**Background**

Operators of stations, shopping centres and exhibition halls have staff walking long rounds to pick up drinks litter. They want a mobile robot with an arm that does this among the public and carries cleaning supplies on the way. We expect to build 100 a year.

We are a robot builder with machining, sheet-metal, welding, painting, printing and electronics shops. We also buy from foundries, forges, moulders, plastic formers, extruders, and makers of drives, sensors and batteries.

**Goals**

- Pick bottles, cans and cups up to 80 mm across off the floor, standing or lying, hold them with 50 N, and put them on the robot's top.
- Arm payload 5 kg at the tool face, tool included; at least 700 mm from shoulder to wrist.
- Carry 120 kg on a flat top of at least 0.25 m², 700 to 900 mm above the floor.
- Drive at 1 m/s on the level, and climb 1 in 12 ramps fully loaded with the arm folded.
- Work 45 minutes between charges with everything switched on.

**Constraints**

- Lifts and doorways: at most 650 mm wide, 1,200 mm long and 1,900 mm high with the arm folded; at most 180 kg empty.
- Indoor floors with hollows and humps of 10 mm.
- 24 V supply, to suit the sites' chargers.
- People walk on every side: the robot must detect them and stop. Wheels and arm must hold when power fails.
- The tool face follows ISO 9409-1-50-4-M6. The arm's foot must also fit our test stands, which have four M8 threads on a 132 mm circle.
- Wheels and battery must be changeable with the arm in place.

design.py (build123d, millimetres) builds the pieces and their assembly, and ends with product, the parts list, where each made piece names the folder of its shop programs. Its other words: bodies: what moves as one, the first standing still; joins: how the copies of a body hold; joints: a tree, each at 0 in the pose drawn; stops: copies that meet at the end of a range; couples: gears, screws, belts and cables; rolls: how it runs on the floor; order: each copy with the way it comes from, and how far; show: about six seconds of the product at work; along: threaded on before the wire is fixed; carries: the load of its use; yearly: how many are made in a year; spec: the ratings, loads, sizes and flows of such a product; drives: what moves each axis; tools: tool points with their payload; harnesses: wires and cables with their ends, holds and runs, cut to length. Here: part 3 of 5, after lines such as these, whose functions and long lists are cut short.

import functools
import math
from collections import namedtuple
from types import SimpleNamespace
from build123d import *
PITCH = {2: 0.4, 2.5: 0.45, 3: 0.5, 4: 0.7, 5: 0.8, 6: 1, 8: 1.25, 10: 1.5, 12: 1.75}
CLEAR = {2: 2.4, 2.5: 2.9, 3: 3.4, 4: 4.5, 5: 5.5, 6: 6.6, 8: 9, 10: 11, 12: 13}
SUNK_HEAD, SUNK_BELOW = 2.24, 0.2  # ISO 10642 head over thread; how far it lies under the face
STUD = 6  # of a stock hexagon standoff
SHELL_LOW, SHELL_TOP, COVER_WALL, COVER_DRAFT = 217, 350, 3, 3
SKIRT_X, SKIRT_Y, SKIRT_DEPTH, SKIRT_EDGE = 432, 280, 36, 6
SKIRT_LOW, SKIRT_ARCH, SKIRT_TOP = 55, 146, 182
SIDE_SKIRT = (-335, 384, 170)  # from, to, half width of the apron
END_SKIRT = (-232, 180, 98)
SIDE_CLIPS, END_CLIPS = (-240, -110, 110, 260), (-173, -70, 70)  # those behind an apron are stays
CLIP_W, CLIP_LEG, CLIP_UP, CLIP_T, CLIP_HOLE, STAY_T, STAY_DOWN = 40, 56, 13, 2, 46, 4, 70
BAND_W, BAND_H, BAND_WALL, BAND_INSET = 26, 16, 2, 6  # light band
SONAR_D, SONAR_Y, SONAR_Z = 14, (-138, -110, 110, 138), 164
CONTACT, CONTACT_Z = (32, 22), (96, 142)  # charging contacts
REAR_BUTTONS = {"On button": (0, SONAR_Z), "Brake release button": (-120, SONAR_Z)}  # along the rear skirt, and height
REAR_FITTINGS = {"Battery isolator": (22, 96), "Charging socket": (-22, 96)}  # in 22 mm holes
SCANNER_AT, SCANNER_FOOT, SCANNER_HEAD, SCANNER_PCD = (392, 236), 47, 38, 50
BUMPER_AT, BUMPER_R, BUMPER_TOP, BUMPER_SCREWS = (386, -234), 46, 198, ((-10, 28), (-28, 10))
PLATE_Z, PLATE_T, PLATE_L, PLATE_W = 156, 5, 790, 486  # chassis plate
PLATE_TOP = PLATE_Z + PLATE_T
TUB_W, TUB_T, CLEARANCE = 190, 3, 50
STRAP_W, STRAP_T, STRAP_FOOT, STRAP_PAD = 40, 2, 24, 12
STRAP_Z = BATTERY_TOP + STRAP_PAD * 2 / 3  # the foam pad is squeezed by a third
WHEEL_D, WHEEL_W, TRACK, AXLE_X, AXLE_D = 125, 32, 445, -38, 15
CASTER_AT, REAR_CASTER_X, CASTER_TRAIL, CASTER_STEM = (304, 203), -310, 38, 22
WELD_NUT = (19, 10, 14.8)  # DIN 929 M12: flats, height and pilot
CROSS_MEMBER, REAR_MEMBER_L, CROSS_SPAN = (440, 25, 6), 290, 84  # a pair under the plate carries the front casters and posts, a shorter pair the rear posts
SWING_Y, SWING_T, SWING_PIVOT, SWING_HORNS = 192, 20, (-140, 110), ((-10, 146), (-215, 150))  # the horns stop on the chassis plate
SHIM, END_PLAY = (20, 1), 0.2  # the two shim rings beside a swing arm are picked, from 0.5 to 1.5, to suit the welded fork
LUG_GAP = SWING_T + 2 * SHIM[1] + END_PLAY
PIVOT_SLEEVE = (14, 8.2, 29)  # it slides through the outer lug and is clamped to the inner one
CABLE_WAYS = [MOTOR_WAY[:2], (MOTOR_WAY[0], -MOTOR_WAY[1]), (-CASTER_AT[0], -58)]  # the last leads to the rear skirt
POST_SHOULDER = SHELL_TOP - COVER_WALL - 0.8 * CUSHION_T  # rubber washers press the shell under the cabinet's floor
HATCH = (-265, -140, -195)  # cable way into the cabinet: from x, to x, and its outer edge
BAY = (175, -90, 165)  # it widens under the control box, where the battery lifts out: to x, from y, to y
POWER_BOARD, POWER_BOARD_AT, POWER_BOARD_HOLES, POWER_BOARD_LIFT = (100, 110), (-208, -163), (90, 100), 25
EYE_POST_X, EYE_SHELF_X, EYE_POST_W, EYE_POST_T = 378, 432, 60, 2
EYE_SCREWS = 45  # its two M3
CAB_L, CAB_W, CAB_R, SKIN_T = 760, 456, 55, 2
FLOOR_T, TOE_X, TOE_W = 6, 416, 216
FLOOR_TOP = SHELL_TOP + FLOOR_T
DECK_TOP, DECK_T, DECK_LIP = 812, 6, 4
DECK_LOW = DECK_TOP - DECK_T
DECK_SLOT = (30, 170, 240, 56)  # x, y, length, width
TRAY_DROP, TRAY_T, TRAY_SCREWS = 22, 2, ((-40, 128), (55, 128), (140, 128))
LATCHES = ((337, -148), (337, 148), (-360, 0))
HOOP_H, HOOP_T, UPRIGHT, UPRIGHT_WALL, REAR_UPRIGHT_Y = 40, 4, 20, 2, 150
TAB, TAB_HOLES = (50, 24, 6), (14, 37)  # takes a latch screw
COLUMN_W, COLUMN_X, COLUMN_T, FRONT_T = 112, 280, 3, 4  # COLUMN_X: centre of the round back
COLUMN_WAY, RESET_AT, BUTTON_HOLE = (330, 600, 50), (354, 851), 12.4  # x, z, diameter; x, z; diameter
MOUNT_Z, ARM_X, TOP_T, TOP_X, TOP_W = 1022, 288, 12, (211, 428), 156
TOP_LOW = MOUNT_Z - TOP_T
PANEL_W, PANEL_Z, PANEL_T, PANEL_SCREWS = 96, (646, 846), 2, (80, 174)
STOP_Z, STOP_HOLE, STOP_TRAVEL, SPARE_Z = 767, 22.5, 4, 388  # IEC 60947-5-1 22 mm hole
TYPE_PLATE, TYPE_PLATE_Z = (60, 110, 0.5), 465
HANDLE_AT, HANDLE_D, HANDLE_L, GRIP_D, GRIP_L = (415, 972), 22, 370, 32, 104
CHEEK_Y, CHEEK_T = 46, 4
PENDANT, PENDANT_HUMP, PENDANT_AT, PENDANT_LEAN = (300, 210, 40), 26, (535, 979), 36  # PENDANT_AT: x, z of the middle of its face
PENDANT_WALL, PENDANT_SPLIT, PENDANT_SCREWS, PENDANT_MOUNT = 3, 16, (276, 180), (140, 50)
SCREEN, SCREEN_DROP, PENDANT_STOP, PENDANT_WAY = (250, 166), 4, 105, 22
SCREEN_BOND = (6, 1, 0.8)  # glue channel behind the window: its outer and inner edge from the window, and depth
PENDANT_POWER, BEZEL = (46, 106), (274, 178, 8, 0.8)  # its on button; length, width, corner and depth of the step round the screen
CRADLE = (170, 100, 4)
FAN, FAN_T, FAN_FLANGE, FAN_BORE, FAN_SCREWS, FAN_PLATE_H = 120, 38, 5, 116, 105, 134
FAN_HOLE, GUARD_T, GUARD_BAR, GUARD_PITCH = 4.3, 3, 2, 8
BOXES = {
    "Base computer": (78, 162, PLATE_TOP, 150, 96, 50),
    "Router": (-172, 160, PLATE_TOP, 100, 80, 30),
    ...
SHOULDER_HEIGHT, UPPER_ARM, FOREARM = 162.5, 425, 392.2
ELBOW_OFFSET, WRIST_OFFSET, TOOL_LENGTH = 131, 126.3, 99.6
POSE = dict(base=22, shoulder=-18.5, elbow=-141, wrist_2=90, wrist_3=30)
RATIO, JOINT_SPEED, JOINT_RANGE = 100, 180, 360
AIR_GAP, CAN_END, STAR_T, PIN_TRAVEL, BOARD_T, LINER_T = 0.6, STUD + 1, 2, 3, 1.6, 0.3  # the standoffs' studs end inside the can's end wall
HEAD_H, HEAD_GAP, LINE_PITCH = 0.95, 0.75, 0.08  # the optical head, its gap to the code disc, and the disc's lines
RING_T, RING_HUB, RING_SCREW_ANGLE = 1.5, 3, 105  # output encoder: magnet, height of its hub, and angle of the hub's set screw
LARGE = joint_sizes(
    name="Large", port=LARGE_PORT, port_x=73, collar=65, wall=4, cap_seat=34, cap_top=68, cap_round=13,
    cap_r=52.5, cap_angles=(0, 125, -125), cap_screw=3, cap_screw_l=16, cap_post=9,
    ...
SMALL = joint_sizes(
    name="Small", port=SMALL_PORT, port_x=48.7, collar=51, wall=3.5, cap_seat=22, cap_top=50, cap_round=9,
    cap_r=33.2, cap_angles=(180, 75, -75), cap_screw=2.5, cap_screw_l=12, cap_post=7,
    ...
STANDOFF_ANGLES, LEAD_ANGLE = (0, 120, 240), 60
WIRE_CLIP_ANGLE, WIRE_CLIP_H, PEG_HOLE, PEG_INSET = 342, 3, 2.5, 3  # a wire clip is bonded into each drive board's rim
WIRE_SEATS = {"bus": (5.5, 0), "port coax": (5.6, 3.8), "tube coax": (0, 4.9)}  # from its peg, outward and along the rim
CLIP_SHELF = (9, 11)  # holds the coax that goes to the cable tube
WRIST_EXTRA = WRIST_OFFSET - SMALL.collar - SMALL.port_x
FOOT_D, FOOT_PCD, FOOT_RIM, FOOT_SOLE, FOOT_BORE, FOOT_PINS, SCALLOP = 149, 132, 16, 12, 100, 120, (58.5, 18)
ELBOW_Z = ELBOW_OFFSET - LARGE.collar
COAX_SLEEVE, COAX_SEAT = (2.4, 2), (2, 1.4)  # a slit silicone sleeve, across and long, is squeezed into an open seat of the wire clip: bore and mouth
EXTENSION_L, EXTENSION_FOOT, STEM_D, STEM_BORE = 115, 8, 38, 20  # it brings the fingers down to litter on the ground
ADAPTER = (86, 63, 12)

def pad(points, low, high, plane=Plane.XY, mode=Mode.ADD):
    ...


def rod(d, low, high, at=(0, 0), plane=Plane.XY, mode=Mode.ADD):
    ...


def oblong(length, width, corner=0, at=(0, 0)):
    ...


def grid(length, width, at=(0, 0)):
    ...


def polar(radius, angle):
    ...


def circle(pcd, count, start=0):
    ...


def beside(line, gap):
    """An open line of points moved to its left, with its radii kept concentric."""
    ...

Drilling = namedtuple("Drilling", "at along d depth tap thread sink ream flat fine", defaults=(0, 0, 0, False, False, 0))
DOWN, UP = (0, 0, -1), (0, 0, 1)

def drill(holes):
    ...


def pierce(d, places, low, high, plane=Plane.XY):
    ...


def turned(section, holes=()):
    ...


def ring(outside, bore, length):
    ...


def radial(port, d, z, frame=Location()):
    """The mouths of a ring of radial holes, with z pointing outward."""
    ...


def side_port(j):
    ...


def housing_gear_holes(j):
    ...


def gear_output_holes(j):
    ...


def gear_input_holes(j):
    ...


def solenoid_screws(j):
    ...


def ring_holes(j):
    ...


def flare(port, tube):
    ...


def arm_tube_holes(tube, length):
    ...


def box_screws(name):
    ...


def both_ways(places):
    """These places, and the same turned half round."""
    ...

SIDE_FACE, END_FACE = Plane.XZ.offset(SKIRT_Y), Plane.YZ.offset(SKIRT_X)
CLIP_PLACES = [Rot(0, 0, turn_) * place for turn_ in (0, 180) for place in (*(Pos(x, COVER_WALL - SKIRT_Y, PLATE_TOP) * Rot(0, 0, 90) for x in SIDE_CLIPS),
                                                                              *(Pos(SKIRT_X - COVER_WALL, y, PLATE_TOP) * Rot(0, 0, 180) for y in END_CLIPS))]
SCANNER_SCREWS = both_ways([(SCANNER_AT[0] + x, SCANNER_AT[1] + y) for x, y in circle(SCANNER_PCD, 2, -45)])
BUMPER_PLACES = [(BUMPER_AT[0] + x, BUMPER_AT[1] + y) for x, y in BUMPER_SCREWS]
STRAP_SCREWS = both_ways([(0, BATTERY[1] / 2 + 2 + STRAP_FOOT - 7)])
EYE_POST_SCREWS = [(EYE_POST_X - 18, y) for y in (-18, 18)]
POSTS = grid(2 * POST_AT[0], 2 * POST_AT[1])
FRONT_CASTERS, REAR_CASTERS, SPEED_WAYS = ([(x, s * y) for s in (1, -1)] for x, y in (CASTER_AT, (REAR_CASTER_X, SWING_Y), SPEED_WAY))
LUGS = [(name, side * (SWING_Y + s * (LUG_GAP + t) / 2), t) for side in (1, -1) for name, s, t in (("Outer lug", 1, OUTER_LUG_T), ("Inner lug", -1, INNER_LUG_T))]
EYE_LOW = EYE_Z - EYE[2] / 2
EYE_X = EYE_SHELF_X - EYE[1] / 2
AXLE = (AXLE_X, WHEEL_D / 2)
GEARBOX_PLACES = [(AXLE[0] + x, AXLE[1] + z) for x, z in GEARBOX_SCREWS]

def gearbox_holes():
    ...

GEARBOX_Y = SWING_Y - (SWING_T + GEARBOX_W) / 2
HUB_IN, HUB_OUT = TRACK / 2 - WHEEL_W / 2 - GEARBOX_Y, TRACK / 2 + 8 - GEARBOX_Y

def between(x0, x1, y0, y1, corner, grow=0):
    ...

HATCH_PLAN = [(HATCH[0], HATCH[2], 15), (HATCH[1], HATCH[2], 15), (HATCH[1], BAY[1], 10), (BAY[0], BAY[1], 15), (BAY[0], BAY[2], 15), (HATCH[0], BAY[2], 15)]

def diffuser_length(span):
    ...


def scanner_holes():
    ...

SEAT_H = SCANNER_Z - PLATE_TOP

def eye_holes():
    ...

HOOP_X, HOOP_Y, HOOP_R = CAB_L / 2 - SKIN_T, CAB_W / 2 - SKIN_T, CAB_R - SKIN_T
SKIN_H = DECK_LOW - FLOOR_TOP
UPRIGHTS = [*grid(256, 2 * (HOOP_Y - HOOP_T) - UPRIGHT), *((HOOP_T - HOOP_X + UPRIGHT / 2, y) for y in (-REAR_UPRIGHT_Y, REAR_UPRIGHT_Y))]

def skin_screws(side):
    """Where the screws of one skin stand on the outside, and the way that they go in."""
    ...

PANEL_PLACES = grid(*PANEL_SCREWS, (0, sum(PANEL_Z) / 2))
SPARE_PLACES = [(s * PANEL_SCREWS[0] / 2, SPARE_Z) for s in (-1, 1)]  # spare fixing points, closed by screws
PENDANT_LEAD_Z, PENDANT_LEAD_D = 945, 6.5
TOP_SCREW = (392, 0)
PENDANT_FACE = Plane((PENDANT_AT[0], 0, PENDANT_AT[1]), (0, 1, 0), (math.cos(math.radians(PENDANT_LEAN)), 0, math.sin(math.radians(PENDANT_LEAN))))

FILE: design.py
CRADLE_UP = 12  # the cradle's middle above the pendant's

def make_cheek():
    """Drawn with the height along y."""
    upper, lower = (PENDANT_FACE.from_local_coords((0, CRADLE_UP + s * (CRADLE[1] / 2 - 8), -PENDANT[2] - CRADLE[2])) for s in (1, -1))
    with BuildPart() as cheek:
        pad([(CAB_L / 2, lower.Z - 2), (lower.X - 30, lower.Z - 2, 20), (lower.X, lower.Z), (upper.X, upper.Z), (CAB_L / 2, upper.Z)], -CHEEK_T / 2, CHEEK_T / 2)
        pierce(HANDLE_D + 0.3, [HANDLE_AT], -CHEEK_T / 2, CHEEK_T / 2)
    return cheek.part


def make_cradle():
    with BuildPart() as cradle:
        pad(oblong(*CRADLE[:2], 12), 0, CRADLE[2])
        pierce(CLEAR[4], grid(*PENDANT_MOUNT), 0, CRADLE[2])
        pierce(PENDANT_WAY + 5, [(0, 0)], 0, CRADLE[2])
    return cradle.part


def make_handle_bar():
    return ring(HANDLE_D, HANDLE_D - 4, HANDLE_L)


def make_grip():
    return turned([(HANDLE_D / 2 - 0.3, 0), (GRIP_D / 2, 0, 4), (GRIP_D / 2, GRIP_L, 10), (0, GRIP_L), (0, GRIP_L - 5), (HANDLE_D / 2 - 0.3, GRIP_L - 5)])


def pendant_outline(inset=0):
    x, y = PENDANT[0] / 2, PENDANT[1] / 2
    outline = [(-x, -y, 22), (x, -y, 22), (x, y, 22), (70, y + PENDANT_HUMP, 40), (-70, y + PENDANT_HUMP, 40), (-x, y, 22)]
    return beside([outline[-1], *outline, outline[0]], inset)[1:-1]


def make_pendant_front():
    with BuildPart() as front:
        pad(pendant_outline(), -PENDANT_SPLIT, 0)
        fillet(front.edges().group_by(Axis.Z)[-1], 6)
        pad(pendant_outline(PENDANT_WALL), -PENDANT_SPLIT, -PENDANT_WALL, mode=Mode.SUBTRACT)
        pad(oblong(*SCREEN, 3, (0, -SCREEN_DROP)), -PENDANT_WALL, 0, mode=Mode.SUBTRACT)
        pierce(STOP_HOLE, [(0, PENDANT_STOP)], -PENDANT_WALL, 0)
        pierce(BUTTON_HOLE, [PENDANT_POWER], -PENDANT_WALL, 0)
        pad(oblong(*BEZEL[:3], (0, -SCREEN_DROP)), -BEZEL[3], 0, mode=Mode.SUBTRACT)
        with BuildSketch(Plane((0, -SCREEN_DROP, -PENDANT_WALL))):
            for margin, mode in zip(SCREEN_BOND[:2], (Mode.ADD, Mode.SUBTRACT)):
                RectangleRounded(SCREEN[0] + 2 * margin, SCREEN[1] + 2 * margin, 3 + margin, mode=mode)
        extrude(amount=SCREEN_BOND[2], mode=Mode.SUBTRACT)
        for p in grid(*PENDANT_SCREWS):
            rod(10, -PENDANT_SPLIT, -PENDANT_WALL, p)
        pierce(5, grid(*PENDANT_SCREWS), -PENDANT_SPLIT, 10 - PENDANT_SPLIT)
    return front.part


def make_pendant_back():
    depth, mounts = PENDANT[2], grid(*PENDANT_MOUNT, (0, CRADLE_UP))
    with BuildPart() as room:
        pad(pendant_outline(PENDANT_WALL + 1.5), PENDANT_WALL - depth, 2 - PENDANT_SPLIT)
        fillet(room.edges().group_by(Axis.Z)[0], 7)
    with BuildPart() as back:
        pad(pendant_outline(1), -depth, -PENDANT_SPLIT)
        fillet(back.edges().group_by(Axis.Z)[0], 10)
        pad(pendant_outline(PENDANT_WALL + 0.4), -PENDANT_SPLIT, 2 - PENDANT_SPLIT)
        add(room.part, mode=Mode.SUBTRACT)
        for p in grid(*PENDANT_SCREWS):
            rod(12, 2 - depth, -PENDANT_SPLIT, p)
        for p in mounts:
            rod(12, 2 - depth, 11 - depth, p)
        pierce(8, grid(*PENDANT_SCREWS), -depth, -PENDANT_SPLIT - 4)
        pierce(CLEAR[4], grid(*PENDANT_SCREWS), -depth, -PENDANT_SPLIT)
        pierce(5, mounts, -depth, 9 - depth)
        pierce(PENDANT_WAY, [(0, CRADLE_UP)], -depth, PENDANT_WALL - depth)
    return back.part


def make_touch_screen():
    with BuildPart() as screen:
        pad(oblong(SCREEN[0] + 10, SCREEN[1] + 10, 3, (0, -SCREEN_DROP)), -15, -PENDANT_WALL)
        pad(oblong(SCREEN[0] - 0.6, SCREEN[1] - 0.6, 3, (0, -SCREEN_DROP)), -PENDANT_WALL, -1)
    return screen.part


def make_stop_switch(depth):
    """The fixed part of a stop button; the panel's face is z = 0."""
    return turned([(0, -depth), (10, -depth), (10, -12), (11, -12), (11, 0), (14.5, 0), (14.5, 5), (6.05, 5), (6.05, 1), (8.05, 1), (8.05, -2 - STOP_TRAVEL), (0, -2 - STOP_TRAVEL)])


def make_stop_knob(height):
    return turned([(0, -2), (8, -2), (8, 1), (6, 1), (6, 6 + STOP_TRAVEL), (15, 6 + STOP_TRAVEL), (15, 5), (16.5, 5), (16.5, height, 4), (0, height)])


def make_push_button(head=18, height=6):
    return turned([(0, -20), (6, -20), (6, 0), (head / 2, 0), (head / 2, height, height / 2), (0, height)])


def make_guarded_button():
    """Its face lies 3 below the rim of a collar, where only a finger tip reaches it."""
    return turned([(0, -20), (6, -20), (6, 0), (10, 0), (10, 7, 1), (7.5, 7), (7.5, 2), (6, 2), (6, 4, 1), (0, 4)])


FAN_PLACES = grid(FAN_SCREWS, FAN_SCREWS)
FAN_HOLES = [Drilling((*p, 0), UP, CLEAR[4], HOOP_T, sink=SUNK_HEAD * 4 + 2 * SUNK_BELOW) for p in FAN_PLACES]


def make_fan_plate():
    """As thick as the hoops, so that the skins lie on it and no air comes back."""
    with BuildPart() as plate:
        pad(oblong(2 * REAR_UPRIGHT_Y, FAN_PLATE_H, 4), 0, HOOP_T)
        pierce(FAN_BORE, [(0, 0)], 0, HOOP_T)
        drill(FAN_HOLES)
    return plate.part


def make_fan():
    with BuildPart() as fan:
        for z in (0, FAN_T - FAN_FLANGE):
            pad(oblong(FAN, FAN, 6), z, z + FAN_FLANGE)
        rod(FAN - 0.4, 0, FAN_T)
        rod(FAN_BORE, 0, FAN_T, mode=Mode.SUBTRACT)
        rod(54, 0, FAN_T - 2)
        for angle in (0, 60, 120):
            pad(oblong(FAN - 2, 3), 2, FAN_T - 2, Plane(Rot(0, 0, angle)))
        pierce(FAN_HOLE, FAN_PLACES, 0, FAN_T)
    return fan.part


def make_fan_guard():
    with BuildPart() as guard:
        pad(oblong(FAN, FAN, 6), 0, GUARD_T)
        for d in range(FAN_BORE, 40, -2 * GUARD_PITCH):
            rod(d, 0, GUARD_T, mode=Mode.SUBTRACT)
            rod(d - 2 * (GUARD_PITCH - GUARD_BAR), 0, GUARD_T)
        for angle in (45, 135):
            pad(oblong(FAN, GUARD_BAR), 0, GUARD_T, Plane(Rot(0, 0, angle)))
        for at in FAN_PLACES:
            rod(FAN_HOLE + 0.04, -FAN_FLANGE, 0, at)
    return guard.part


def make_grommet(hole, wall, bore, lip=1.5):
    r = hole / 2
    return turned([(bore / 2, -2), (r + lip, -2, 1), (r + lip, 0), (r, 0), (r, wall), (r + lip, wall), (r + lip, wall + 2, 1), (bore / 2, wall + 2)])


def make_edging(plan, wall):
    """Rubber channel round the edge of an opening."""
    inset = lambda gap: beside([plan[-1], *plan, plan[0]], gap)[1:-1]
    with BuildPart() as edging:
        pad(plan, 0, wall)
        for z in (-1.5, wall):
            pad(inset(-3), z, z + 1.5)
        pad(inset(1.5), -1.5, wall + 1.5, mode=Mode.SUBTRACT)
    return edging.part


def make_hatch_edging():
    """It lines the part of the floor's opening that the cables pass."""
    with BuildPart() as edging:
        add(make_edging(HATCH_PLAN, FLOOR_T))
        pad(between(HATCH[0] - 15, HATCH[1] + 15, HATCH[2] - 15, BAY[1] + 15, 0), -FLOOR_T, 2 * FLOOR_T, mode=Mode.INTERSECT)
    return edging.part


def make_tie_mount():
    with BuildPart() as mount:
        pad(oblong(19, 19, 2), 0, 1.5)
        pad(oblong(11, 6), 1.5, 5)
        pad(oblong(6, 6), 1.5, 3.5, mode=Mode.SUBTRACT)
    return mount.part


# ================================================================ pieces, places and order of assembly
PIECES, PLACES, BODIES = {}, {}, {"base": []}
JOINS, JOINTS, STOPS, COUPLES, DRIVES, ORDER = [], [], [], [], [], []
ALLOY, SHEET_ALLOY, CAST_ALLOY, STEEL, SHAFT_STEEL, STAINLESS = "aluminium 6061-T6", "aluminium 5052-H32", "aluminium A356", "mild steel S235", "alloy steel 42CrMo4", "stainless steel 304"
WHITE, BLACK, ARM_GREY, BASE_GREY, CAP_BLUE, SILVER = "#d6d6d2 paint", "#1e1f21 paint", "#747678 paint", "#535c62 plastic", "#a3cbea plastic", "aluminium"


def made(name, material, finish, folder=None, **more):
    PIECES[name] = {"folder": folder or name.lower().replace(" ", "_"), "material": material, "finish": finish, **more}
    return name


def bought(name, sold_as, material=None, finish=None, grams=None, **more):
    PIECES[name] = {key: value for key, value in dict(bought=sold_as, material=material, finish=finish, grams=grams, **more).items() if value}
    return name


def thread(size, start, end, male=False, pitch=None):
    return {"male": male, "d": size, "pitch": pitch or PITCH[size], "from": list(start), "to": list(end)}


def threads(holes):
    return [thread(h.tap, Vector(h.at), Vector(h.at) + Vector(h.along) * h.thread) for h in holes]


def copy(piece, place=Location(), body="base"):
    PLACES.setdefault(piece, []).append(place)
    BODIES.setdefault(body, []).append(f"{piece}-{len(PLACES[piece])}")
    return BODIES[body][-1]


def spot(frame, *point):
    return [round(v, 3) for v in (frame * Pos(*point)).position]


def way(frame, *direction):
    return [round(v, 6) for v in (frame * Pos(*direction)).position - frame.position]


def put(copies, direction=None, travel=60):
    step = {"put": [copies] if isinstance(copies, str) else list(copies)}
    return {**step, "from": list(direction), "travel": travel} if direction else step


def group(name, steps, direction, travel):
    return [{"group": name, "steps": steps}, put("@" + name, direction, travel)]


def join(kind, host, *copies):
    JOINS.extend([c, host, kind] for c in copies)


def screw_piece(kind, size, length):
    return bought(f"{kind} screw M{size}x{length}", f"{dict(Cap='ISO4762', Button='ISO7380', Sunk='ISO10642', Set='ISO4026')[kind]} M{size}x{length}", finish="zinc steel")


def screws(kind, size, length, frame, points, body="base", out=1, well=0):
    """Parallel screws whose heads bear at these points of a frame and look along its z (out = -1: against it)."""
    return put([copy(screw_piece(kind, size, length), frame * Pos(*p) * Rot(90 - 90 * out, 0, 0), body) for p in points], way(frame, 0, 0, out), length + well + 4)


def hinge(name, on, moves, frame, **more):
    JOINTS.append({"name": name, "type": "hinge", "on": on, "moves": moves, "at": spot(frame, 0, 0, 0), "axis": way(frame, *UP), **more})


def slide(name, on, moves, at, axis, ends, between, **more):
    JOINTS.append({"name": name, "type": "slide", "on": on, "moves": moves, "at": at, "axis": axis, "range": list(ends), **more})
    STOPS.extend({"joint": name, "at": end, "between": list(between)} for end in ends)


def level(places, z):
    return [(*p[:2], z) for p in places]


WORLD = Location()


def side_view(y):
    """For pieces drawn with the height along y."""
    return Pos(0, y, 0) * Rot(90, 0, 0)


def swing_angle(horn):
    """How far the swing arm turns about y until this horn meets the chassis plate."""
    x, z = SWING_PIVOT[0] - horn[0], horn[1] - SWING_PIVOT[1]
    return math.copysign(round(math.degrees(math.asin((PLATE_Z - SWING_PIVOT[1]) / math.hypot(x, z)) - math.atan2(z, abs(x))), 2), x)


def fit_drive(side, name, chassis):
    swing, wheel, out = f"{name} swing arm", f"{name} wheel", (0, side, 0)
    sold = "brushless servo motor 24 V 200 W with 20 to 1 bevel gear, encoder, power-off brake and a sine-cosine safety encoder on its output"
    axle, pivot = Pos(AXLE[0], side * GEARBOX_Y, AXLE[1]) * Rot(-90 * side, 0, 0), Pos(SWING_PIVOT[0], side * SWING_Y, SWING_PIVOT[1]) * Rot(-90 * side, 0, 0)
    arm = copy(made("Swing arm", ALLOY, BLACK), side_view(side * SWING_Y), swing)
    bush = copy(bought("Pivot bush", "wrapped plain bush 14 x 16 x 20", "steel and PTFE", "bronze", 7), pivot * Pos(0, 0, -SWING_T / 2), swing)
    sleeve = copy(made("Pivot sleeve", SHAFT_STEEL, "blackened steel"), pivot * Pos(0, 0, -LUG_GAP / 2))
    motor = copy(bought("Gearmotor", sold, "aluminium and steel", BLACK, 3400, threads=threads(gearbox_holes())), side_view(side * GEARBOX_Y) * Pos(*AXLE), swing)
    shaft = copy(bought("Gearmotor shaft", sold, "steel", "bright steel", 200, threads=[thread(6, (0, 0, HUB_OUT - 0.2), (0, 0, HUB_OUT - 16))]), axle, wheel)
    key = copy(bought("Wheel key", "parallel key DIN 6885 5 x 5 x 18", "steel C45", "bright steel", 3.5), axle, wheel)
    hub = copy(bought("Drive wheel hub", "drive wheel 125 x 32, keyed bore 15", "aluminium", BLACK, 550), axle, wheel)
    tread = copy(bought("Drive wheel tread", "drive wheel 125 x 32, keyed bore 15", "polyurethane", "#0aa5d6 plastic", 160), axle * Pos(0, 0, HUB_IN + WHEEL_W / 2), wheel)
    washer = copy(bought("Hub washer", "large washer ISO 7093 M6", "steel", "blackened steel", 3), axle * Pos(0, 0, HUB_OUT), wheel)
    shims = [copy(bought("Pivot shim", "shim ring DIN 988 14 x 20 x 1", "steel", "bright steel", 1.2), pivot * Pos(0, 0, z)) for z in (-LUG_GAP / 2, LUG_GAP / 2 - SHIM[1])]
    end_screw = screws("Button", 6, 12, axle, [(0, 0, HUB_OUT + 1.6)], wheel)
    join("press", arm, bush)
    join("glue", shaft, *end_screw["put"])  # thread locker
    ORDER.extend(group(f"{name} drive", [
        put(arm), put(bush, out, 30), put([motor, shaft], (0, -side, 0), 80),
        screws("Button", 6, 30, side_view(side * SWING_Y), level(GEARBOX_PLACES, -side * SWING_T / 2), swing, -side),
        put(key, way(axle, 0, 1, 0), 10), put([hub, tread], out, 40), put(washer, out, 15), end_screw], DOWN, 150))
    ORDER.extend([put(shims, DOWN), put(sleeve, out, 40), screws("Cap", 8, 35, pivot, [(0, 0, PIVOT_SLEEVE[2] - LUG_GAP / 2)])])
    ends = [swing_angle(horn) for horn in SWING_HORNS]
    # Only uneven ground moves the bogie.
    hinge(f"{name} suspension", "base", swing, Pos(pivot.position) * Rot(-90, 0, 0), range=ends, holds_by="load")
    hinge(wheel, swing, wheel, Pos(AXLE[0], side * TRACK / 2, AXLE[1]) * Rot(-90, 0, 0))
    STOPS.extend({"joint": f"{name} suspension", "at": end, "between": [arm, chassis]} for end in ends)
    DRIVES.append({"joint": wheel, "by": [motor, shaft], "rated": 10, "peak": 25, "speed": 1010, "brake": True})


def fit_caster(number, at, body):
    fork, wheel, sold = f"caster {number} fork", f"caster {number} wheel", "swivel caster 125 x 32 with M12 stem, 150 kg"
    frame, axle = Pos(*at), Pos(at[0] - CASTER_TRAIL, at[1], WHEEL_D / 2) * Rot(-90, 0, 0)
    ORDER.append(put([copy(bought("Caster head", sold, "steel", "zinc steel", 160, threads=[thread(12, (0, 0, PLATE_Z), (0, 0, PLATE_Z + CASTER_STEM), True)]), frame, body),
                      copy(bought("Caster fork", sold, "steel", BLACK, 380), frame, fork), copy(bought("Caster axle", sold, "steel", "chrome", 30), axle, fork),
                      copy(bought("Caster hub", sold, "PA6", "#c4c5c8 plastic", 170), axle, wheel), copy(bought("Caster rim", sold, "PA6", "black plastic", 90), axle * Pos(0, 0, -WHEEL_W / 2), wheel),
                      copy(bought("Caster tread", sold, "polyurethane", "#a4a5a9 plastic", 100), axle, wheel)], DOWN, 40))
    hinge(f"caster {number} swivel", body, fork, Pos(*at, PLATE_Z - 7))
    hinge(wheel, fork, wheel, axle)


BOX_SHEETS = {
    "Base computer": ("fanless computer 24 V 35 W with light and horn outputs", "black paint", 1100), "Router": ("wireless router and switch 24 V 6 W", "grey plastic", 250),
    "Safety controller": ("two-channel safety controller 24 V 5 W with sensor inputs and a speed monitor for two encoders", "yellow plastic", 500), "Contactor": ("DC safety contactor 24 V 50 A with mirror contact and precharge", "black plastic", 350),
    "Motor controller": ("two-channel brushless motor controller 24 V, 2 x 30 A, with two safe torque off inputs, brake outputs and a brake release supply input", SILVER, 450),
    "Control box": ("arm control box 48 V DC, with computer, safety board, energy dump and fan", "#9a9c9e paint", 12000),
    "Converter": ("DC converter 24 V to 48 V, 600 W", SILVER, 1900), "Vision computer": ("vision computer with graphics card and GMSL2 camera input, 24 V 200 W", "black paint", 4800)}


def fit_boxes(floor):
    for name, (x, y, z, *_) in BOXES.items():
        if z == floor:
            sold, finish, grams = BOX_SHEETS[name]
            ORDER.extend([put(copy(bought(name, sold, "aluminium", finish, grams), Pos(x, y, z)), UP, 480), screws("Cap", 4, 6, WORLD, level(box_screws(name), z + 2), well=480)])


def light_frame(face, span):
    """On the top of a skirt: x inward, y up, z along it."""
    slope = math.tan(math.radians(COVER_DRAFT))
    return face * Pos(span[0] + 13, SKIRT_TOP - (SKIRT_DEPTH - BAND_INSET) * slope, -BAND_INSET) * Rot(0, 90, 0) * Rot(0, 0, COVER_DRAFT)


def fit_push_button(name, sold, frame, wall, finish="black plastic"):
    return (copy(bought(name, sold, "PA6", finish, 6, threads=[thread(12, (0, 0, 0), (0, 0, -20), True, 0.75)]), frame),
            copy(bought("Push button nut", "panel nut M12 x 0.75", "brass", "nickel", 1.4, threads=[thread(12, (0, 0, 0), (0, 0, 3), pitch=0.75)]), frame * Pos(0, 0, -wall - 3)))


def fit_skirt(name, face, span, clips, size):
    skirt = copy(made(name, "ABS", BASE_GREY), face)
    stays = [place for place in clips if abs((face.inverse() * place).position.X) < span[2]]
    clips = [place for place in clips if place not in stays]
    held = [*(copy(made("Skirt clip", SHEET_ALLOY, SILVER), place) for place in clips), *(copy(made("Apron stay", STEEL, "zinc steel"), place) for place in stays)]
    light, inward = light_frame(face, span), way(face, *DOWN)
    tape = copy(bought(f"{size} light strip", f"addressable RGB LED strip 24 V {round(diffuser_length(span) / 100)} W with leads", "polyimide", "#3c8cff plastic", 12), light)
    cover = copy(made(f"{size} diffuser", "acrylic", "#1474f4 plastic"), light)
    nuts = [copy(bought("Clinch nut M4", "CLINCH M4"), place * Pos(CLIP_HOLE, 0, CLIP_T)) for place in clips]
    JOINS.extend([nut, clip, "press"] for nut, clip in zip(nuts, held))
    steps = [put(skirt), *(step for nut, clip in zip(nuts, held) for step in group(clip, [put(clip), put(nut, UP, 10)], inward, 40)), put(held[len(clips):], inward, 40),
             put(tape, way(light, 0, 1, 0), 10), put(cover, way(light, 0, 1, 0), 20)]
    if name == "Front skirt":
        fittings = [*(copy(bought("Ultrasonic sensor", "ultrasonic sensor 14 mm, 24 V, with lead", "aluminium", "#a8adb2 plastic", 8), face * Pos(y, SONAR_Z)) for y in SONAR_Y),
                    *(copy(bought("Charging contact", "charging contact pad 30 A in its insulator", "PA6", "nickel", 30), face * Pos(0, z)) for z in CONTACT_Z)]
        steps.append(put(fittings, inward, 40))
        held += fittings
    if name == "Rear skirt":
        for (piece, at), sold in zip(REAR_BUTTONS.items(), ("latching push button 12 mm, 24 V 2 A", "momentary push button 12 mm with guard collar, 24 V 2 A")):
            button, nut = fit_push_button(piece, sold, face * Pos(*at), COVER_WALL)
            steps += [put(button, way(face, *UP), 30), put(nut, inward, 40)]
        for (piece, at), sold, grams in zip(REAR_FITTINGS.items(), ("rotary battery isolator 48 V 100 A, with two M6 studs and their boots", "two-pole charging socket 24 V 16 A, with leads"), (90, 40)):
            steps += [put(copy(bought(piece, sold, "PA6", "black plastic", grams, threads=[thread(22, (0, 0, -COVER_WALL), (0, 0, 6), True, 1)]), face * Pos(*at)), inward, 50),
                      put(copy(bought("Panel nut", "panel nut M22 x 1", "PA6", "black plastic", 2, threads=[thread(22, (0, 0, 0), (0, 0, 5), pitch=1)]), face * Pos(*at)), way(face, *UP), 20)]
    join("glue", skirt, *held, tape, cover)
    # The screws go in from below, so that a skirt comes off while the shell stays on.
    ORDER.extend([*group(skirt, steps, way(face, *UP), 70), screws("Cap", 4, 10, WORLD, [spot(place, CLIP_HOLE, 0, -PLATE_T) for place in (*clips, *stays)], out=-1)])


def fit_base():
    chassis, tub = copy(made("Chassis plate", STEEL, BLACK), Pos(0, 0, PLATE_Z)), copy(made("Battery tub", STEEL, BLACK))
    lugs = [copy(made(name, STEEL, BLACK), Pos(SWING_PIVOT[0], y, SWING_PIVOT[1]) * Rot(0, 0, 180 * (y > 0)) * side_view(t / 2)) for name, y, t in LUGS]
    webs = [copy(made("Pivot web", STEEL, BLACK), Pos(SWING_PIVOT[0], 0, 0) * Rot(0, 0, turn_) * Plane.YZ.location) for turn_ in (0, 180)]
    members = [copy(made(name, STEEL, BLACK), Pos(0, 0, PLATE_Z) * Plane.YZ.offset(side * CASTER_AT[0] + s * CROSS_SPAN / 2).location)
               for side, name in ((1, "Cross member"), (-1, "Rear cross member")) for s in (1, -1)]
    nuts = [copy(bought("Weld nut M12", "hexagon weld nut DIN 929 M12", STEEL, BLACK, 14, threads=[thread(12, (0, 0, -1.4), (0, 0, WELD_NUT[1]))]), Pos(*at, PLATE_TOP)) for at in FRONT_CASTERS]
    join("weld", chassis, tub, *lugs, *webs, *members, *nuts)  # MIG fillets; the nuts are projection welded
    JOINS.extend([web, host, "weld"] for web, lug in zip(webs, lugs[1::2]) for host in (tub, lug))
    edgings = [copy(bought("Motor way edging", "rubber edge grommet for 5 mm plate", "rubber EPDM", "black rubber", 5), Pos(*at, PLATE_Z)) for at in CABLE_WAYS]
    edgings += [copy(bought("Speed lead grommet", "split rubber grommet for a 12 mm hole, bore 5", "rubber", "black rubber", 1), Pos(*at, PLATE_Z)) for at in SPEED_WAYS]
    join("snap", chassis, *edgings)
    ORDER.extend([put(chassis), put(nuts, UP), put(lugs, DOWN), put(tub, DOWN), put(webs, DOWN, 120), put(members, DOWN, 120), put(edgings, UP, 20)])
    for turn_ in (0, 180):
        seat = Rot(0, 0, turn_) * Pos(*SCANNER_AT, PLATE_TOP) * Rot(0, 0, 45)
        ORDER.append(put(copy(made("Scanner seat", ALLOY, "#1e1f21 anodised"), seat), UP))
        ORDER.append(put(copy(bought("Laser scanner", "safety laser scanner 270 degrees with Ethernet data and switched fields, 24 V 6 W", "aluminium", "black plastic", 1200, threads=threads(scanner_holes())),
                              seat * Pos(0, 0, SEAT_H)), UP))
    ORDER.extend([screws("Button", 5, 25, WORLD, level(SCANNER_SCREWS, PLATE_Z), out=-1),
                  put([copy(made("Load post", STEEL, "zinc steel"), Pos(*p, PLATE_TOP)) for p in POSTS], UP), screws("Button", 10, 20, WORLD, level(POSTS, PLATE_Z), out=-1)])
    fit_drive(1, "left", chassis)
    fit_drive(-1, "right", chassis)
    battery = copy(bought("Battery", "lithium battery 24 V 40 Ah with protection board, switch input, thermistor, 50 A fuse, SB50 socket and a 2 A fused standby outlet", "ABS", "black plastic", 9500), Pos(0, 0, CLEARANCE + TUB_T))
    pillars = grid(*POWER_BOARD_HOLES, POWER_BOARD_AT)
    join("rests", tub, battery)
    strap, foam = copy(made("Battery strap", STEEL, "zinc steel")), copy(made("Battery pad", "foam", "black rubber"), Pos(0, 0, STRAP_Z - STRAP_PAD))
    join("glue", strap, foam)
    ORDER.extend([put(battery, UP, 200), *group("battery strap", [put(strap), put(foam, DOWN, 90)], UP, 100), screws("Cap", 5, 8, WORLD, level(STRAP_SCREWS, PLATE_TOP + STRAP_T)),
                  put([copy(standoff_piece(3, POWER_BOARD_LIFT), Pos(*p, PLATE_TOP)) for p in pillars], UP, 10),
                  put(copy(made("Power board", "FR4", "green"), Pos(*POWER_BOARD_AT, PLATE_TOP + POWER_BOARD_LIFT)), UP),
                  screws("Cap", 3, 6, WORLD, level(pillars, PLATE_TOP + POWER_BOARD_LIFT + BOARD_T))])
    fit_boxes(PLATE_TOP)
    eye = copy(bought("Forward camera", "depth camera 99 x 20 x 23, USB 5 V 2 W", "aluminium", "black plastic", 72, threads=threads(eye_holes())), Pos(EYE_X, 0, EYE_LOW))
    ORDER.extend([*group("forward camera", [put(copy(made("Camera post", STEEL, BLACK))), put(eye, UP), screws("Cap", 3, 6, WORLD, [(EYE_X, s * EYE_SCREWS / 2, EYE_LOW - EYE_POST_T) for s in (-1, 1)], out=-1)], UP, 60),
                  screws("Cap", 4, 8, WORLD, level(EYE_POST_SCREWS, PLATE_TOP + EYE_POST_T))])
    ORDER.extend([put([copy(made("Corner bumper", "PA12", "black plastic"), Rot(0, 0, turn_) * Pos(*BUMPER_AT)) for turn_ in (0, 180)], UP), screws("Cap", 4, 10, WORLD, level(both_ways(BUMPER_PLACES), PLATE_TOP + 4))])
    for half, end in enumerate(("Front skirt", "Rear skirt")):
        turn_, clips = Rot(0, 0, 180 * half), CLIP_PLACES[half * len(CLIP_PLACES) // 2:][:len(CLIP_PLACES) // 2]
        fit_skirt("Side skirt", turn_ * SIDE_FACE.location, SIDE_SKIRT, clips[:len(SIDE_CLIPS)], "Long")
        fit_skirt(end, turn_ * END_FACE.location, END_SKIRT, clips[len(SIDE_CLIPS):], "Short")
    for number, (at, body) in enumerate(zip([*FRONT_CASTERS, *REAR_CASTERS], ("base", "base", "left swing arm", "right swing arm")), 1):
        fit_caster(number, at, body)
    fit_tie_mounts(chassis)
    fit_tie_mounts("Base computer-1")
    fit_tie_mounts(battery)
    cushions = [copy(bought("Shell cushion", "rubber washer 20 x 30 x 5", "rubber EPDM", "black rubber", 2.3), Pos(*p, POST_SHOULDER)) for p in POSTS]
    ORDER.extend([put(cushions, UP, 20), put(copy(made("Upper shell", "ABS", BASE_GREY)), UP, 160)])


def fit_tie_mounts(host, path=None):
    face, ties = TIE_MOUNTS[host]
    for key, (u, v, angle, bundle) in ties.items():
        frame = face * Pos(u, v) * Rot(0, 0, angle)
        mount = copy(bought("Tie mount", "adhesive cable tie mount 19 x 19", "PA6", "white plastic", 1), frame)
        HOLDS[key] = {"tie": mount, "at": spot(frame, 0, 0, 5.3 + bundle / 2), "along": way(frame, 1, 0, 0)}
        join("glue", host, mount)
        ORDER.append({"put": [mount], "path": path} if path else put(mount, way(frame, *UP), 10))


def standoff_piece(size, length):
    return bought(f"Standoff M{size}x{length}", f"male-female hexagon standoff M{size} x {length} + {STUD}, {size + 2.5:g} across flats, brass", "brass", "nickel", round(size * length / 13.5, 1),
                  threads=[thread(size, (0, 0, -1.5 * PITCH[size]), (0, 0, -STUD), True), thread(size, (0, 0, length), (0, 0, length - 2 * size))])


def fit_stop_button(name, frame, panel):
    sold, body = f"emergency stop button 22 mm, two break contacts, {name.lower()} type", f"{name.lower()} stop knob"
    switch, knob = copy(bought(f"{name} stop switch", sold, "PA6", "#c8201e plastic", 35, threads=[thread(22, (0, 0, 0), (0, 0, -12), True, 1)]), frame), copy(bought(f"{name} stop knob", sold, "PA6", "#d8242a plastic", 15), frame, body)
    nut = copy(bought("Stop button nut", "panel nut M22 x 1", "PA6", "black plastic", 2, threads=[thread(22, (0, 0, 0), (0, 0, 5), pitch=1)]), frame * Pos(0, 0, -panel - 5))
    slide(f"{name.lower()} stop", "base", body, spot(frame, 0, 0, 0), way(frame, *DOWN), (0, STOP_TRAVEL), (knob, switch), holds_by=[knob, switch])
    return [put([switch, knob], way(frame, *UP), 45), put(nut, way(frame, *DOWN), 40)]

def fit_cabinet():
    floor, column = copy(made("Floor plate", STEEL, WHITE), Pos(0, 0, SHELL_TOP)), copy(made("Column", STEEL, WHITE))
    front_face, face = Plane.YZ.offset(CAB_L / 2).location, PENDANT_FACE.location
    front, top = copy(made("Column front", STEEL, WHITE), front_face * Pos(0, 0, -FRONT_T)), copy(made("Top plate", STEEL, WHITE), Pos(0, 0, TOP_LOW))
    hoops = [copy(made("Hoop", STEEL, WHITE), Pos(0, 0, z)) for z in (FLOOR_TOP + HOOP_H / 2, DECK_LOW - HOOP_H / 2)]
    uprights = [copy(made("Upright", STEEL, WHITE), Pos(*p, FLOOR_TOP)) for p in UPRIGHTS]
    tabs = [copy(made("Latch tab", STEEL, WHITE), Pos(math.copysign(HOOP_X - HOOP_T, x), y, DECK_LOW - TAB[2]) * Rot(0, 0, 180 * (x > 0))) for x, y in LATCHES]
    cheeks = [copy(made("Cheek", STEEL, WHITE), side_view(s * CHEEK_Y)) for s in (-1, 1)]
    back = face * Pos(0, CRADLE_UP, -PENDANT[2] - CRADLE[2])
    cradle, bar = copy(made("Cradle", STEEL, WHITE), back), copy(made("Handle bar", STEEL, WHITE), side_view(HANDLE_L / 2) * Pos(*HANDLE_AT))
    join("weld", floor, column, front, hoops[0], *uprights)  # MIG fillets, stitched along the hoop
    join("weld", column, front, top, hoops[1])
    join("weld", hoops[1], *uprights, *tabs)
    outlet = Plane.YZ.offset(-HOOP_X).location * Pos(0, FLOOR_TOP + SKIN_H / 2)
    fan_plate = copy(made("Fan plate", STEEL, WHITE), outlet)
    join("weld", fan_plate, *uprights[-2:])
    for cheek in cheeks:
        join("weld", cheek, front, cradle, bar)
    ORDER.extend(group("cabinet frame", [put(floor), put(column, UP), put(front, (1, 0, 0)), put(hoops[0], UP, 20), put(uprights, UP), put(hoops[1], UP, 50), put(tabs, UP), put(fan_plate, (-1, 0, 0)), put(top, UP),
                                         put(cheeks, (1, 0, 0)), put(bar, (0, 1, 0), HANDLE_L), put(cradle, way(face, *UP))], UP, 60))
    grips = [copy(bought("Handle grip", "rubber handle grip 22 x 104", "rubber", "black rubber", 50), Pos(HANDLE_AT[0], s * (HANDLE_L / 2 + 5 - GRIP_L), HANDLE_AT[1]) * Rot(-90 * s, 0, 0)) for s in (-1, 1)]
    pins = [copy(bought("Dowel 8x16", "ISO2338 8x16"), Pos(ARM_X + x, y, MOUNT_Z - 8)) for x, y in circle(FOOT_PINS, 2)]
    wall = side_view(-COLUMN_W / 2)
    reset, nut = fit_push_button("Reset button", "push button 12 mm, 24 V", wall * Pos(*RESET_AT), COLUMN_T)
    grommets = [copy(bought("Column grommet", "rubber grommet for a 50 mm hole", "rubber", "black rubber", 6), wall * Pos(*COLUMN_WAY[:2], -COLUMN_T)),
                copy(bought("Arm lead grommet", "split rubber grommet for a 24 mm hole, bore 5", "rubber", "black rubber", 8), Pos(ARM_X, 0, TOP_LOW)),
                copy(bought("Hatch edging", "rubber edge grommet for 6 mm plate", "rubber EPDM", "black rubber", 12), Pos(0, 0, SHELL_TOP)),
                copy(bought("Pendant lead grommet", "split rubber grommet for a 22 mm hole, bore 6.5", "rubber", "black rubber", 4), front_face * Pos(0, PENDANT_LEAD_Z, -FRONT_T))]
    join("press", bar, *grips)  # stretched on
    join("press", top, *pins)
    JOINS.extend([grommet, host, "snap"] for grommet, host in zip(grommets, (column, top, floor, front)))
    fan = copy(bought("Fan", "axial fan 120 x 120 x 38, 24 V 7 W, 185 m3/h", "PBT", "black plastic", 260), outlet * Pos(0, 0, HOOP_T))
    guard = copy(bought("Fan guard", "push-on finger guard for a 120 mm fan", "PA6", "black plastic", 25), outlet * Pos(0, 0, HOOP_T + FAN_T))
    join("press", fan, guard)
    ORDER.extend([screws("Cap", 10, 20, WORLD, level(POSTS, FLOOR_TOP)), *(put(grip, (0, s, 0), GRIP_L + 10) for grip, s in zip(grips, (-1, 1))), put([*pins, *grommets[1:3]], UP, 20),
                  put(grommets[3], (1, 0, 0), 20), put([reset, grommets[0]], (0, -1, 0), 30),
                  {"put": [nut], "path": [[0, 52, 0], [0, 0, STOP_Z - RESET_AT[1]], [60, 0, 0]]},
                  screws("Button", 4, 6, front_face, level(SPARE_PLACES, 0)), screws("Button", 5, 12, WORLD, [(*TOP_SCREW, MOUNT_Z)]),
                  put(fan, (1, 0, 0)),
                  screws("Sunk", 4, 16, outlet, level(FAN_PLACES, SUNK_BELOW), out=-1),
                  *({"put": [copy(bought("Nut M4", "ISO4032 M4"), outlet * Pos(x, y, HOOP_T + FAN_FLANGE)) for x, y in FAN_PLACES if s * y > 0],
                     "path": [[12, 0, 0], [0, 0, s * 20], [100, 0, 0]]} for s in (1, -1)), put(guard, (1, 0, 0))])
    fit_tie_mounts(floor)
    fit_boxes(FLOOR_TOP)
    fit_tie_mounts("Control box-1")
    fit_tie_mounts(column, [[0, 50, 0], [100, 0, 0]])
    type_plate = copy(bought("Type plate", "self-adhesive aluminium type plate 60 x 110", "aluminium", "#eceded paint", 9), front_face * Pos(0, TYPE_PLATE_Z))
    join("glue", front, type_plate)
    ORDER.append(put(type_plate, (1, 0, 0)))
    button = front_face * Pos(0, STOP_Z, PANEL_T)
    panel = [put(copy(made("Service panel", SHEET_ALLOY, WHITE), front_face)), put(copy(bought("Stop collar", "yellow emergency stop collar 90 mm", "PVC", "#e8be28 plastic", 8), button), (1, 0, 0)),
             *fit_stop_button("Pedestal", button * Pos(0, 0, 1), PANEL_T + 1)]
    ORDER.extend([*group("service panel", panel, (1, 0, 0), 60), screws("Button", 4, 6, front_face, level(PANEL_PLACES, PANEL_T))])
    case, tray = copy(made("Pendant front", "PA12", CAP_BLUE), face), copy(made("Pendant back", "PA12", CAP_BLUE), face)
    screen = copy(bought("Touch screen", "12 inch touch panel computer, 12 V 10 W", "glass", "#f2f4f6 plastic", 850), face)
    insert = bought("Insert M4", "INSERT M4x6")
    corners, mounts = ([copy(insert, frame * Pos(*p) * Rot(180, 0, 0)) for p in places] for frame, places in ((face, level(grid(*PENDANT_SCREWS), -PENDANT_SPLIT)), (back, level(grid(*PENDANT_MOUNT), CRADLE[2]))))
    join("glue", case, screen)  # elastic polyurethane on primer fills the channel, so that nylon and glass can move on each other
    join("press", case, *corners)  # knurled inserts, melted in with a hot tip
    join("press", tray, *mounts)
    inlet = copy(bought("Pendant grommet", "split rubber grommet for a 22 mm hole in a 3 mm wall, bore 6.5", "rubber", "black rubber", 2), back * Pos(0, 0, CRADLE[2]))
    join("snap", tray, inlet)
    behind = way(face, *DOWN)
    start, start_nut = fit_push_button("Pendant power button", "flat push button 12 mm, 24 V", face * Pos(*PENDANT_POWER), PENDANT_WALL, "#c3d6e6 plastic")
    ORDER.extend(group("pendant", [put(case), put(corners, behind, 10), put(screen, behind), *fit_stop_button("Pendant", face * Pos(0, PENDANT_STOP), PENDANT_WALL),
                                   put(start, way(face, *UP), 30), put(start_nut, behind, 30), put(tray, behind), put([*mounts, inlet], behind, 10),
                                   screws("Cap", 4, 10, face, level(grid(*PENDANT_SCREWS), -PENDANT_SPLIT - 4), out=-1)], way(face, *UP), 60))
    ORDER.append(screws("Cap", 4, 10, back, level(grid(*PENDANT_MOUNT), 0), out=-1))


def close_cabinet():
    for side in (1, -1):
        ORDER.append(put(copy(made("Cabinet skin", SHEET_ALLOY, WHITE), Pos(0, 0, FLOOR_TOP + SKIN_H / 2) * Rot(90 - 90 * side, 0, 0)), (0, side, 0), 260))
        for inward in ((-1, 0, 0), (0, -side, 0), (1, 0, 0)):
            ORDER.append(put([copy(screw_piece("Button", 4, 6), Plane((*at, z), z_dir=-Vector(inward)).location) for at, along in skin_screws(side) if along == inward
                              for z in (FLOOR_TOP + HOOP_H / 2, DECK_LOW - HOOP_H / 2)], -Vector(inward), 12))
    deck, tray = copy(made("Deck", SHEET_ALLOY, BLACK), Pos(0, 0, DECK_LOW)), copy(made("Deck tray", "ABS", "#8e8f90 plastic"), Pos(*DECK_SLOT[:2], DECK_LOW) * Rot(180, 0, 0))
    join("glue", deck, tray)  # a bead of polyurethane sealant all round keeps dregs and rain out of the cabinet
    ORDER.extend([{"group": "deck", "steps": [put(deck), put(tray, DOWN), screws("Button", 4, 12, WORLD, level(TRAY_SCREWS, DECK_TOP)),
                                              put([copy(bought("Nut M4", "ISO4032 M4"), Pos(*p, DECK_LOW - TRAY_T) * Rot(180, 0, 0)) for p in TRAY_SCREWS], DOWN, 10)]},
                  {"put": ["@deck"], "path": [[0, 0, 26], [-200, 0, 0]]},
                  put([copy(bought("Wing screw", "wing screw M6 x 12", "steel", "black plastic", 12, threads=[thread(6, (0, 0, 0), (0, 0, -12), True)]), Pos(*p, DECK_TOP)) for p in LATCHES], UP, 20)])


def received(output, j):
    """The place of a housing whose side port takes the spigot at this place."""
    return output * side_port(j).inverse()


# The place of each joint's housing, and of its output
FOOT = Pos(ARM_X, 0, MOUNT_Z)
OUT_1 = FOOT * Pos(0, 0, SHOULDER_HEIGHT)
CASE_1 = OUT_1 * Rot(0, 0, 90 + POSE["base"])
OUT_2 = CASE_1 * side_port(LARGE) * Pos(0, 0, LARGE.collar)
CASE_2 = OUT_2 * Rot(0, 0, 180 + POSE["shoulder"])
CASE_3 = CASE_2 * Pos(UPPER_ARM, 0, 0) * Rot(0, 0, 180)
OUT_3 = CASE_3 * Rot(0, 0, 180 + POSE["elbow"])
ELBOW = OUT_3 * Pos(0, 0, -LARGE.collar) * Rot(180, 0, 0)
CASE_4 = ELBOW * Pos(FOREARM, 0, ELBOW_Z) * Rot(0, 0, 180)
OUT_4 = CASE_4 * Rot(0, 0, 270 + POSE["shoulder"] + POSE["elbow"])  # the second wrist axis lies level
CASE_5 = received(OUT_4 * Pos(0, 0, -SMALL.collar - WRIST_EXTRA), SMALL)
OUT_5 = CASE_5 * Rot(0, 0, POSE["wrist_2"])
CASE_6 = received(OUT_5 * Pos(0, 0, -SMALL.collar), SMALL)
OUT_6 = CASE_6 * Rot(0, 0, POSE["wrist_3"])
TOOL_MOUTH = OUT_6 * Pos(0, 0, -SMALL.collar)
TOOL_FACE = OUT_6 * Pos(0, 0, -TOOL_LENGTH) * Rot(180, 0, 0)
STEM_END = TOOL_FACE * Pos(0, 0, EXTENSION_L)
HAND = STEM_END * Pos(0, 0, ADAPTER[2])
AXES = {}


def fit_joint(name, j, case, output, on, moves, case_moves=False, extra=0):
    """Builds one joint module, and gives the step that holds it as a group."""
    fixed, driven = (moves, on) if case_moves else (on, moves)
    rotor, wheel, brake, size, large = f"{name} rotor", f"{name} brake star", f"{name} brake pin", j.name, j is LARGE
    up, down = way(case, *UP), way(case, *DOWN)
    gear = f"strain wave reducer, hollow, size {25 if large else 14}, {RATIO} to 1, {j.rated} N m, with crossed roller bearing"
    motor = f"frameless torque motor {j.motor_d} x {j.stack}, 48 V, {1.4 if large else 0.25} N m at 3000 rpm"
    solenoid, bearing = f"brake solenoid 12 V 2 W with sprung {j.pin} mm pin", f"BEARING {6805 if large else 6802}"
    at = lambda z: case * Pos(0, 0, z)
    ring_gear = copy(bought(f"{size} reducer case", gear, "alloy steel", "grey steel", 1180 if large else 300), case, fixed)
    flexspline = copy(bought(f"{size} reducer output", gear, "alloy steel", "bright steel", 400 if large else 110, threads=threads(gear_output_holes(j))), output, driven)
    wave = copy(bought(f"{size} wave generator", gear, "alloy steel", "bright steel", 170 if large else 55, threads=threads(gear_input_holes(j))), case, rotor)
    shaft = copy(made(f"{size} rotor shaft", SHAFT_STEEL, "bright steel"), case, rotor)
    magnets = copy(bought(f"{size} motor rotor", motor, "steel with neodymium magnets", "nickel", 120 if large else 28), at(j.stack_z), rotor)
    stator = copy(bought(f"{size} motor stator", motor, "laminated silicon steel", "steel", 164 if large else 40), at(j.stack_z), fixed)
    windings = [copy(bought(f"{size} motor winding", motor, "copper", "copper", 84 if large else 16), at(z), fixed) for z in (j.stack_z - j.end_turns, j.stack_z + j.stack)]
    inner, outer = (copy(bought(f"{size} rotor bearing {side}", bearing), at(j.can_inside), body) for side, body in (("inner", rotor), ("outer", fixed)))
    spring = copy(bought(f"{size} wave spring", f"bearing preload wave spring {j.bearing[1]}", "spring steel", "blackened steel", 0.7 if large else 0.4, flexible=True), at(j.lip_z - 1), fixed)
    bush = copy(bought(f"{size} tube bush", f"polymer flanged bush {j.tube[0]} x {j.tube[0] + 2} x 6", "acetal (POM)", "#d9d2b0 plastic", 0.4), at(j.shaft_top - 6), rotor)
    can, star = copy(made(f"{size} motor can", ALLOY, SILVER), case, fixed), copy(made(f"{size} brake star", "spring steel", "blackened steel"), at(j.star_z), wheel)
    washers = [copy(made(f"{size} clutch washer", "phosphor bronze", "bronze"), at(z), rotor) for z in (j.clutch_z, j.star_z + STAR_T)]
    disc = copy(bought(f"{size} clutch spring", f"disc spring {j.disc[0]} x {j.shaft_end + 0.2} x {j.disc[1]}, {j.disc[3]} high", "spring steel", "blackened steel", 2.1 if large else 0.4, flexible=True), at(j.disc_z), rotor)
    clip = copy(bought(f"{size} circlip", f"shaft circlip DIN 471 {j.shaft_end} x {j.clip[1]}", "spring steel", "blackened steel", 1.8 if large else 0.6, flexible=True), at(j.clip_z), rotor)
    coil = copy(bought(f"{size} brake solenoid", solenoid, "steel", "zinc steel", 22 if large else 8), case, fixed)
    pin = copy(bought(f"{size} brake pin", solenoid, "hardened steel", "bright steel", 3 if large else 1.5), case, brake)
    fast_ring = copy(bought(f"{size} motor encoder ring", f"reflective optical code disc {j.star[0] - 4}, {round(math.tau * j.code_r / LINE_PITCH)} lines and index at radius {j.code_r:g}, on a hub", "aluminium", "chrome", 4 if large else 1), case, rotor)
    hub, grub = at(j.ring_z) * Rot(0, 0, RING_SCREW_ANGLE), ring_holes(j)[0]
    slow_ring = copy(bought(f"{size} output encoder ring", f"magnetic encoder ring {j.star[0] - 5}, absolute, on a set screw hub", "steel", "black", 16 if large else 6, threads=threads([grub])), hub, driven)
    pillars = [polar(j.board_r, a) for a in STANDOFF_ANGLES]
    board = copy(made(f"{size} drive board", "FR4", "green"), at(j.board_z), fixed)
    rim = at(j.board_z + BOARD_T) * Rot(0, 0, WIRE_CLIP_ANGLE) * Pos(j.board_d / 2 - PEG_INSET, 0, 0)
    holder = copy(made(f"{size} wire clip", "PA12", "black plastic"), rim, fixed)
    sleeves = []
    for wire, seat in WIRE_SEATS.items():
        z = sum(CLIP_SHELF) / 2 if wire == "tube coax" else (WIRE_CLIP_H - BOARD_T) / 2
        if wire != "bus":
            sleeves.append(copy(bought("Coax sleeve", "slit silicone sleeve 0.8 x 2.4 x 2", "silicone", "grey rubber", 0.01), rim * Pos(*seat, z - COAX_SLEEVE[1] / 2), fixed))
        HOLDS[f"{name} {wire}"] = {"by": holder if wire == "bus" else sleeves[-1], "at": spot(rim, *seat, z), "along": up}
    housing = copy(made(f"{size} housing", CAST_ALLOY, ARM_GREY), case, fixed)
    seal = copy(bought(f"{size} lip seal", f"axial lip seal {j.gear_od + 1} x {j.d}", "rubber NBR", "black rubber", 5 if large else 3), at(j.front), fixed)
    flange = copy(made("Long output flange" if extra else f"{size} output flange", ALLOY, ARM_GREY), output, driven)
    tube = copy(made(f"{size} cable tube", STAINLESS, "stainless steel"), output * Pos(0, 0, -j.collar - j.out_web), driven)
    liner = copy(made(f"{size} tube liner", "PTFE", "white plastic", set=True), output * Pos(0, 0, -j.collar - j.out_web), driven)
    join("glue", shaft, magnets, fast_ring)
    join("press", shaft, inner, bush)
    join("glue", can, stator)
    join("glue", tube, flange)
    join("snap", shaft, clip)
    join("glue", board, holder)
    join("press", holder, *sleeves)
    join("stake", tube, liner)
    join("press", housing, seal)
    core = [put([ring_gear, flexspline, wave]), put(shaft, up, 10), screws("Cap", j.input_screw, j.input_screw_l, case, level(circle(j.input_pcd, 6), j.input_z + j.hub), rotor),
            put(magnets, up, 50), put(bush, up, 10), put([inner, outer], up, 30),
            *group(f"{name} stator", [put(can), put(spring, down, 70), put([stator, *windings], down, 70)], up, 80),
            *(put(part, up, 15) for part in (washers[0], star, washers[1], disc, clip, fast_ring)),
            put([coil, pin], way(case, -1, 0, 0), 25), screws("Cap", 2, 5, case, level(solenoid_screws(j), j.coil_z + 1.5), fixed),
            put([copy(standoff_piece(j.board_screw, j.standoff), case * Pos(*p, j.can_top), fixed) for p in pillars], up, 10),
            put(board, up, 20), screws("Cap", j.board_screw, 6, case, level(pillars, j.board_z + BOARD_T), fixed)]
    steps = [put(housing), *group(f"{name} core", core, down, 130), screws("Cap", j.gear_screw, j.gear_screw_l, case, level([h.at for h in housing_gear_holes(j)], j.seat - j.gear_flange), fixed, -1),
             put(seal, down, 10), *group(f"{name} output", [put(flange), put(tube, up, 20), put(liner, up, 120)], down, 120),
             screws("Cap", j.gear_screw, j.out_screw_l, output, level(circle(j.out_pcd, j.gear_screws), -j.collar - j.out_web), driven, -1),
             put(holder, up, 15), put(sleeves, up, 15), put(slow_ring, up, 15), screws("Set", 2, RING_HUB, hub * Pos(grub.at) * Rot(0, 90, 0), [(0, 0, 0)], driven)]
    hinge(name, on, moves, case, range=[-JOINT_RANGE, JOINT_RANGE])
    hinge(rotor, fixed, rotor, case)
    hinge(f"{name} clutch", rotor, wheel, at(j.star_z + STAR_T / 2), holds_by=[washers[1], star])
    slide(f"{name} brake", fixed, brake, spot(case, -j.solenoid[0], 0, j.star_z + STAR_T / 2), way(case, 1, 0, 0), (0, PIN_TRAVEL), (pin, coil))
    COUPLES.append({"follows": rotor, "drive": name, "ratio": RATIO if case_moves else -RATIO, "between": [wave, flexspline], "unit": True})
    DRIVES.append({"joint": name, "by": [stator, magnets], "rated": j.rated, "peak": j.peak, "speed": JOINT_SPEED, "brake": True})
    DRIVES.append({"joint": f"{name} brake", "by": [coil, pin], "rated": 2, "peak": 4, "speed": 100})
    AXES[name] = SimpleNamespace(name=name, j=j, case=case, output=output, board=board, winding=windings[1], coil=coil, fixed=fixed, housing=housing)
    return {"group": f"{name} joint", "steps": steps}


def fit_port(port, mouth, body, band=None):
    """The radial screws of a port, and the band that is stretched over them."""
    for place in radial(port, port.seat - 2 * SUNK_BELOW, -port.band / 2, mouth):
        ORDER.append(screws("Sunk", port.screw, port.length, place, [(0, 0, 0)], body))
    piece = bought(band or f"Band {port.seat}", f"flat sealing ring {port.seat} x {port.band}" + (", grey" if band else ""), "rubber NBR", "#747678 rubber" if band else "black rubber", round(port.seat * port.band / 110))
    ring_ = copy(piece, mouth * Pos(0, 0, -port.band), body)
    ORDER.append({"put": [ring_], "in_place": "opened"})
    return ring_


def fit_tube(name, tube, length, ends, body):
    """A tube between two ports; ends gives for each its piece, its port and the port's mouth."""
    pieces = [copy(made(piece, ALLOY, SILVER), mouth, body) for piece, _, mouth in ends]
    frame, along = ends[0][2] * Pos(0, 0, flare(ends[0][1], tube)), way(ends[0][2], *UP)
    pipe = copy(made(name, ALLOY, SILVER), frame, body)
    pins = [copy(bought("Tube pin", "coiled spring pin ISO 8750 4 x 6", "stainless steel", "stainless steel", 0.4), frame * Plane(h.at, z_dir=h.along).location, body) for h in arm_tube_holes(tube, length)]
    join("glue", pipe, *pieces)
    JOINS.extend([pin, piece, "press"] for pin, piece in zip(pins, pieces))
    ORDER.extend(group(name, [put(pieces[0]), put(pipe, along, 40), put(pieces[1], along, 40), put(pins, way(frame, tube[2], 0, 0), 10)], along, 30))
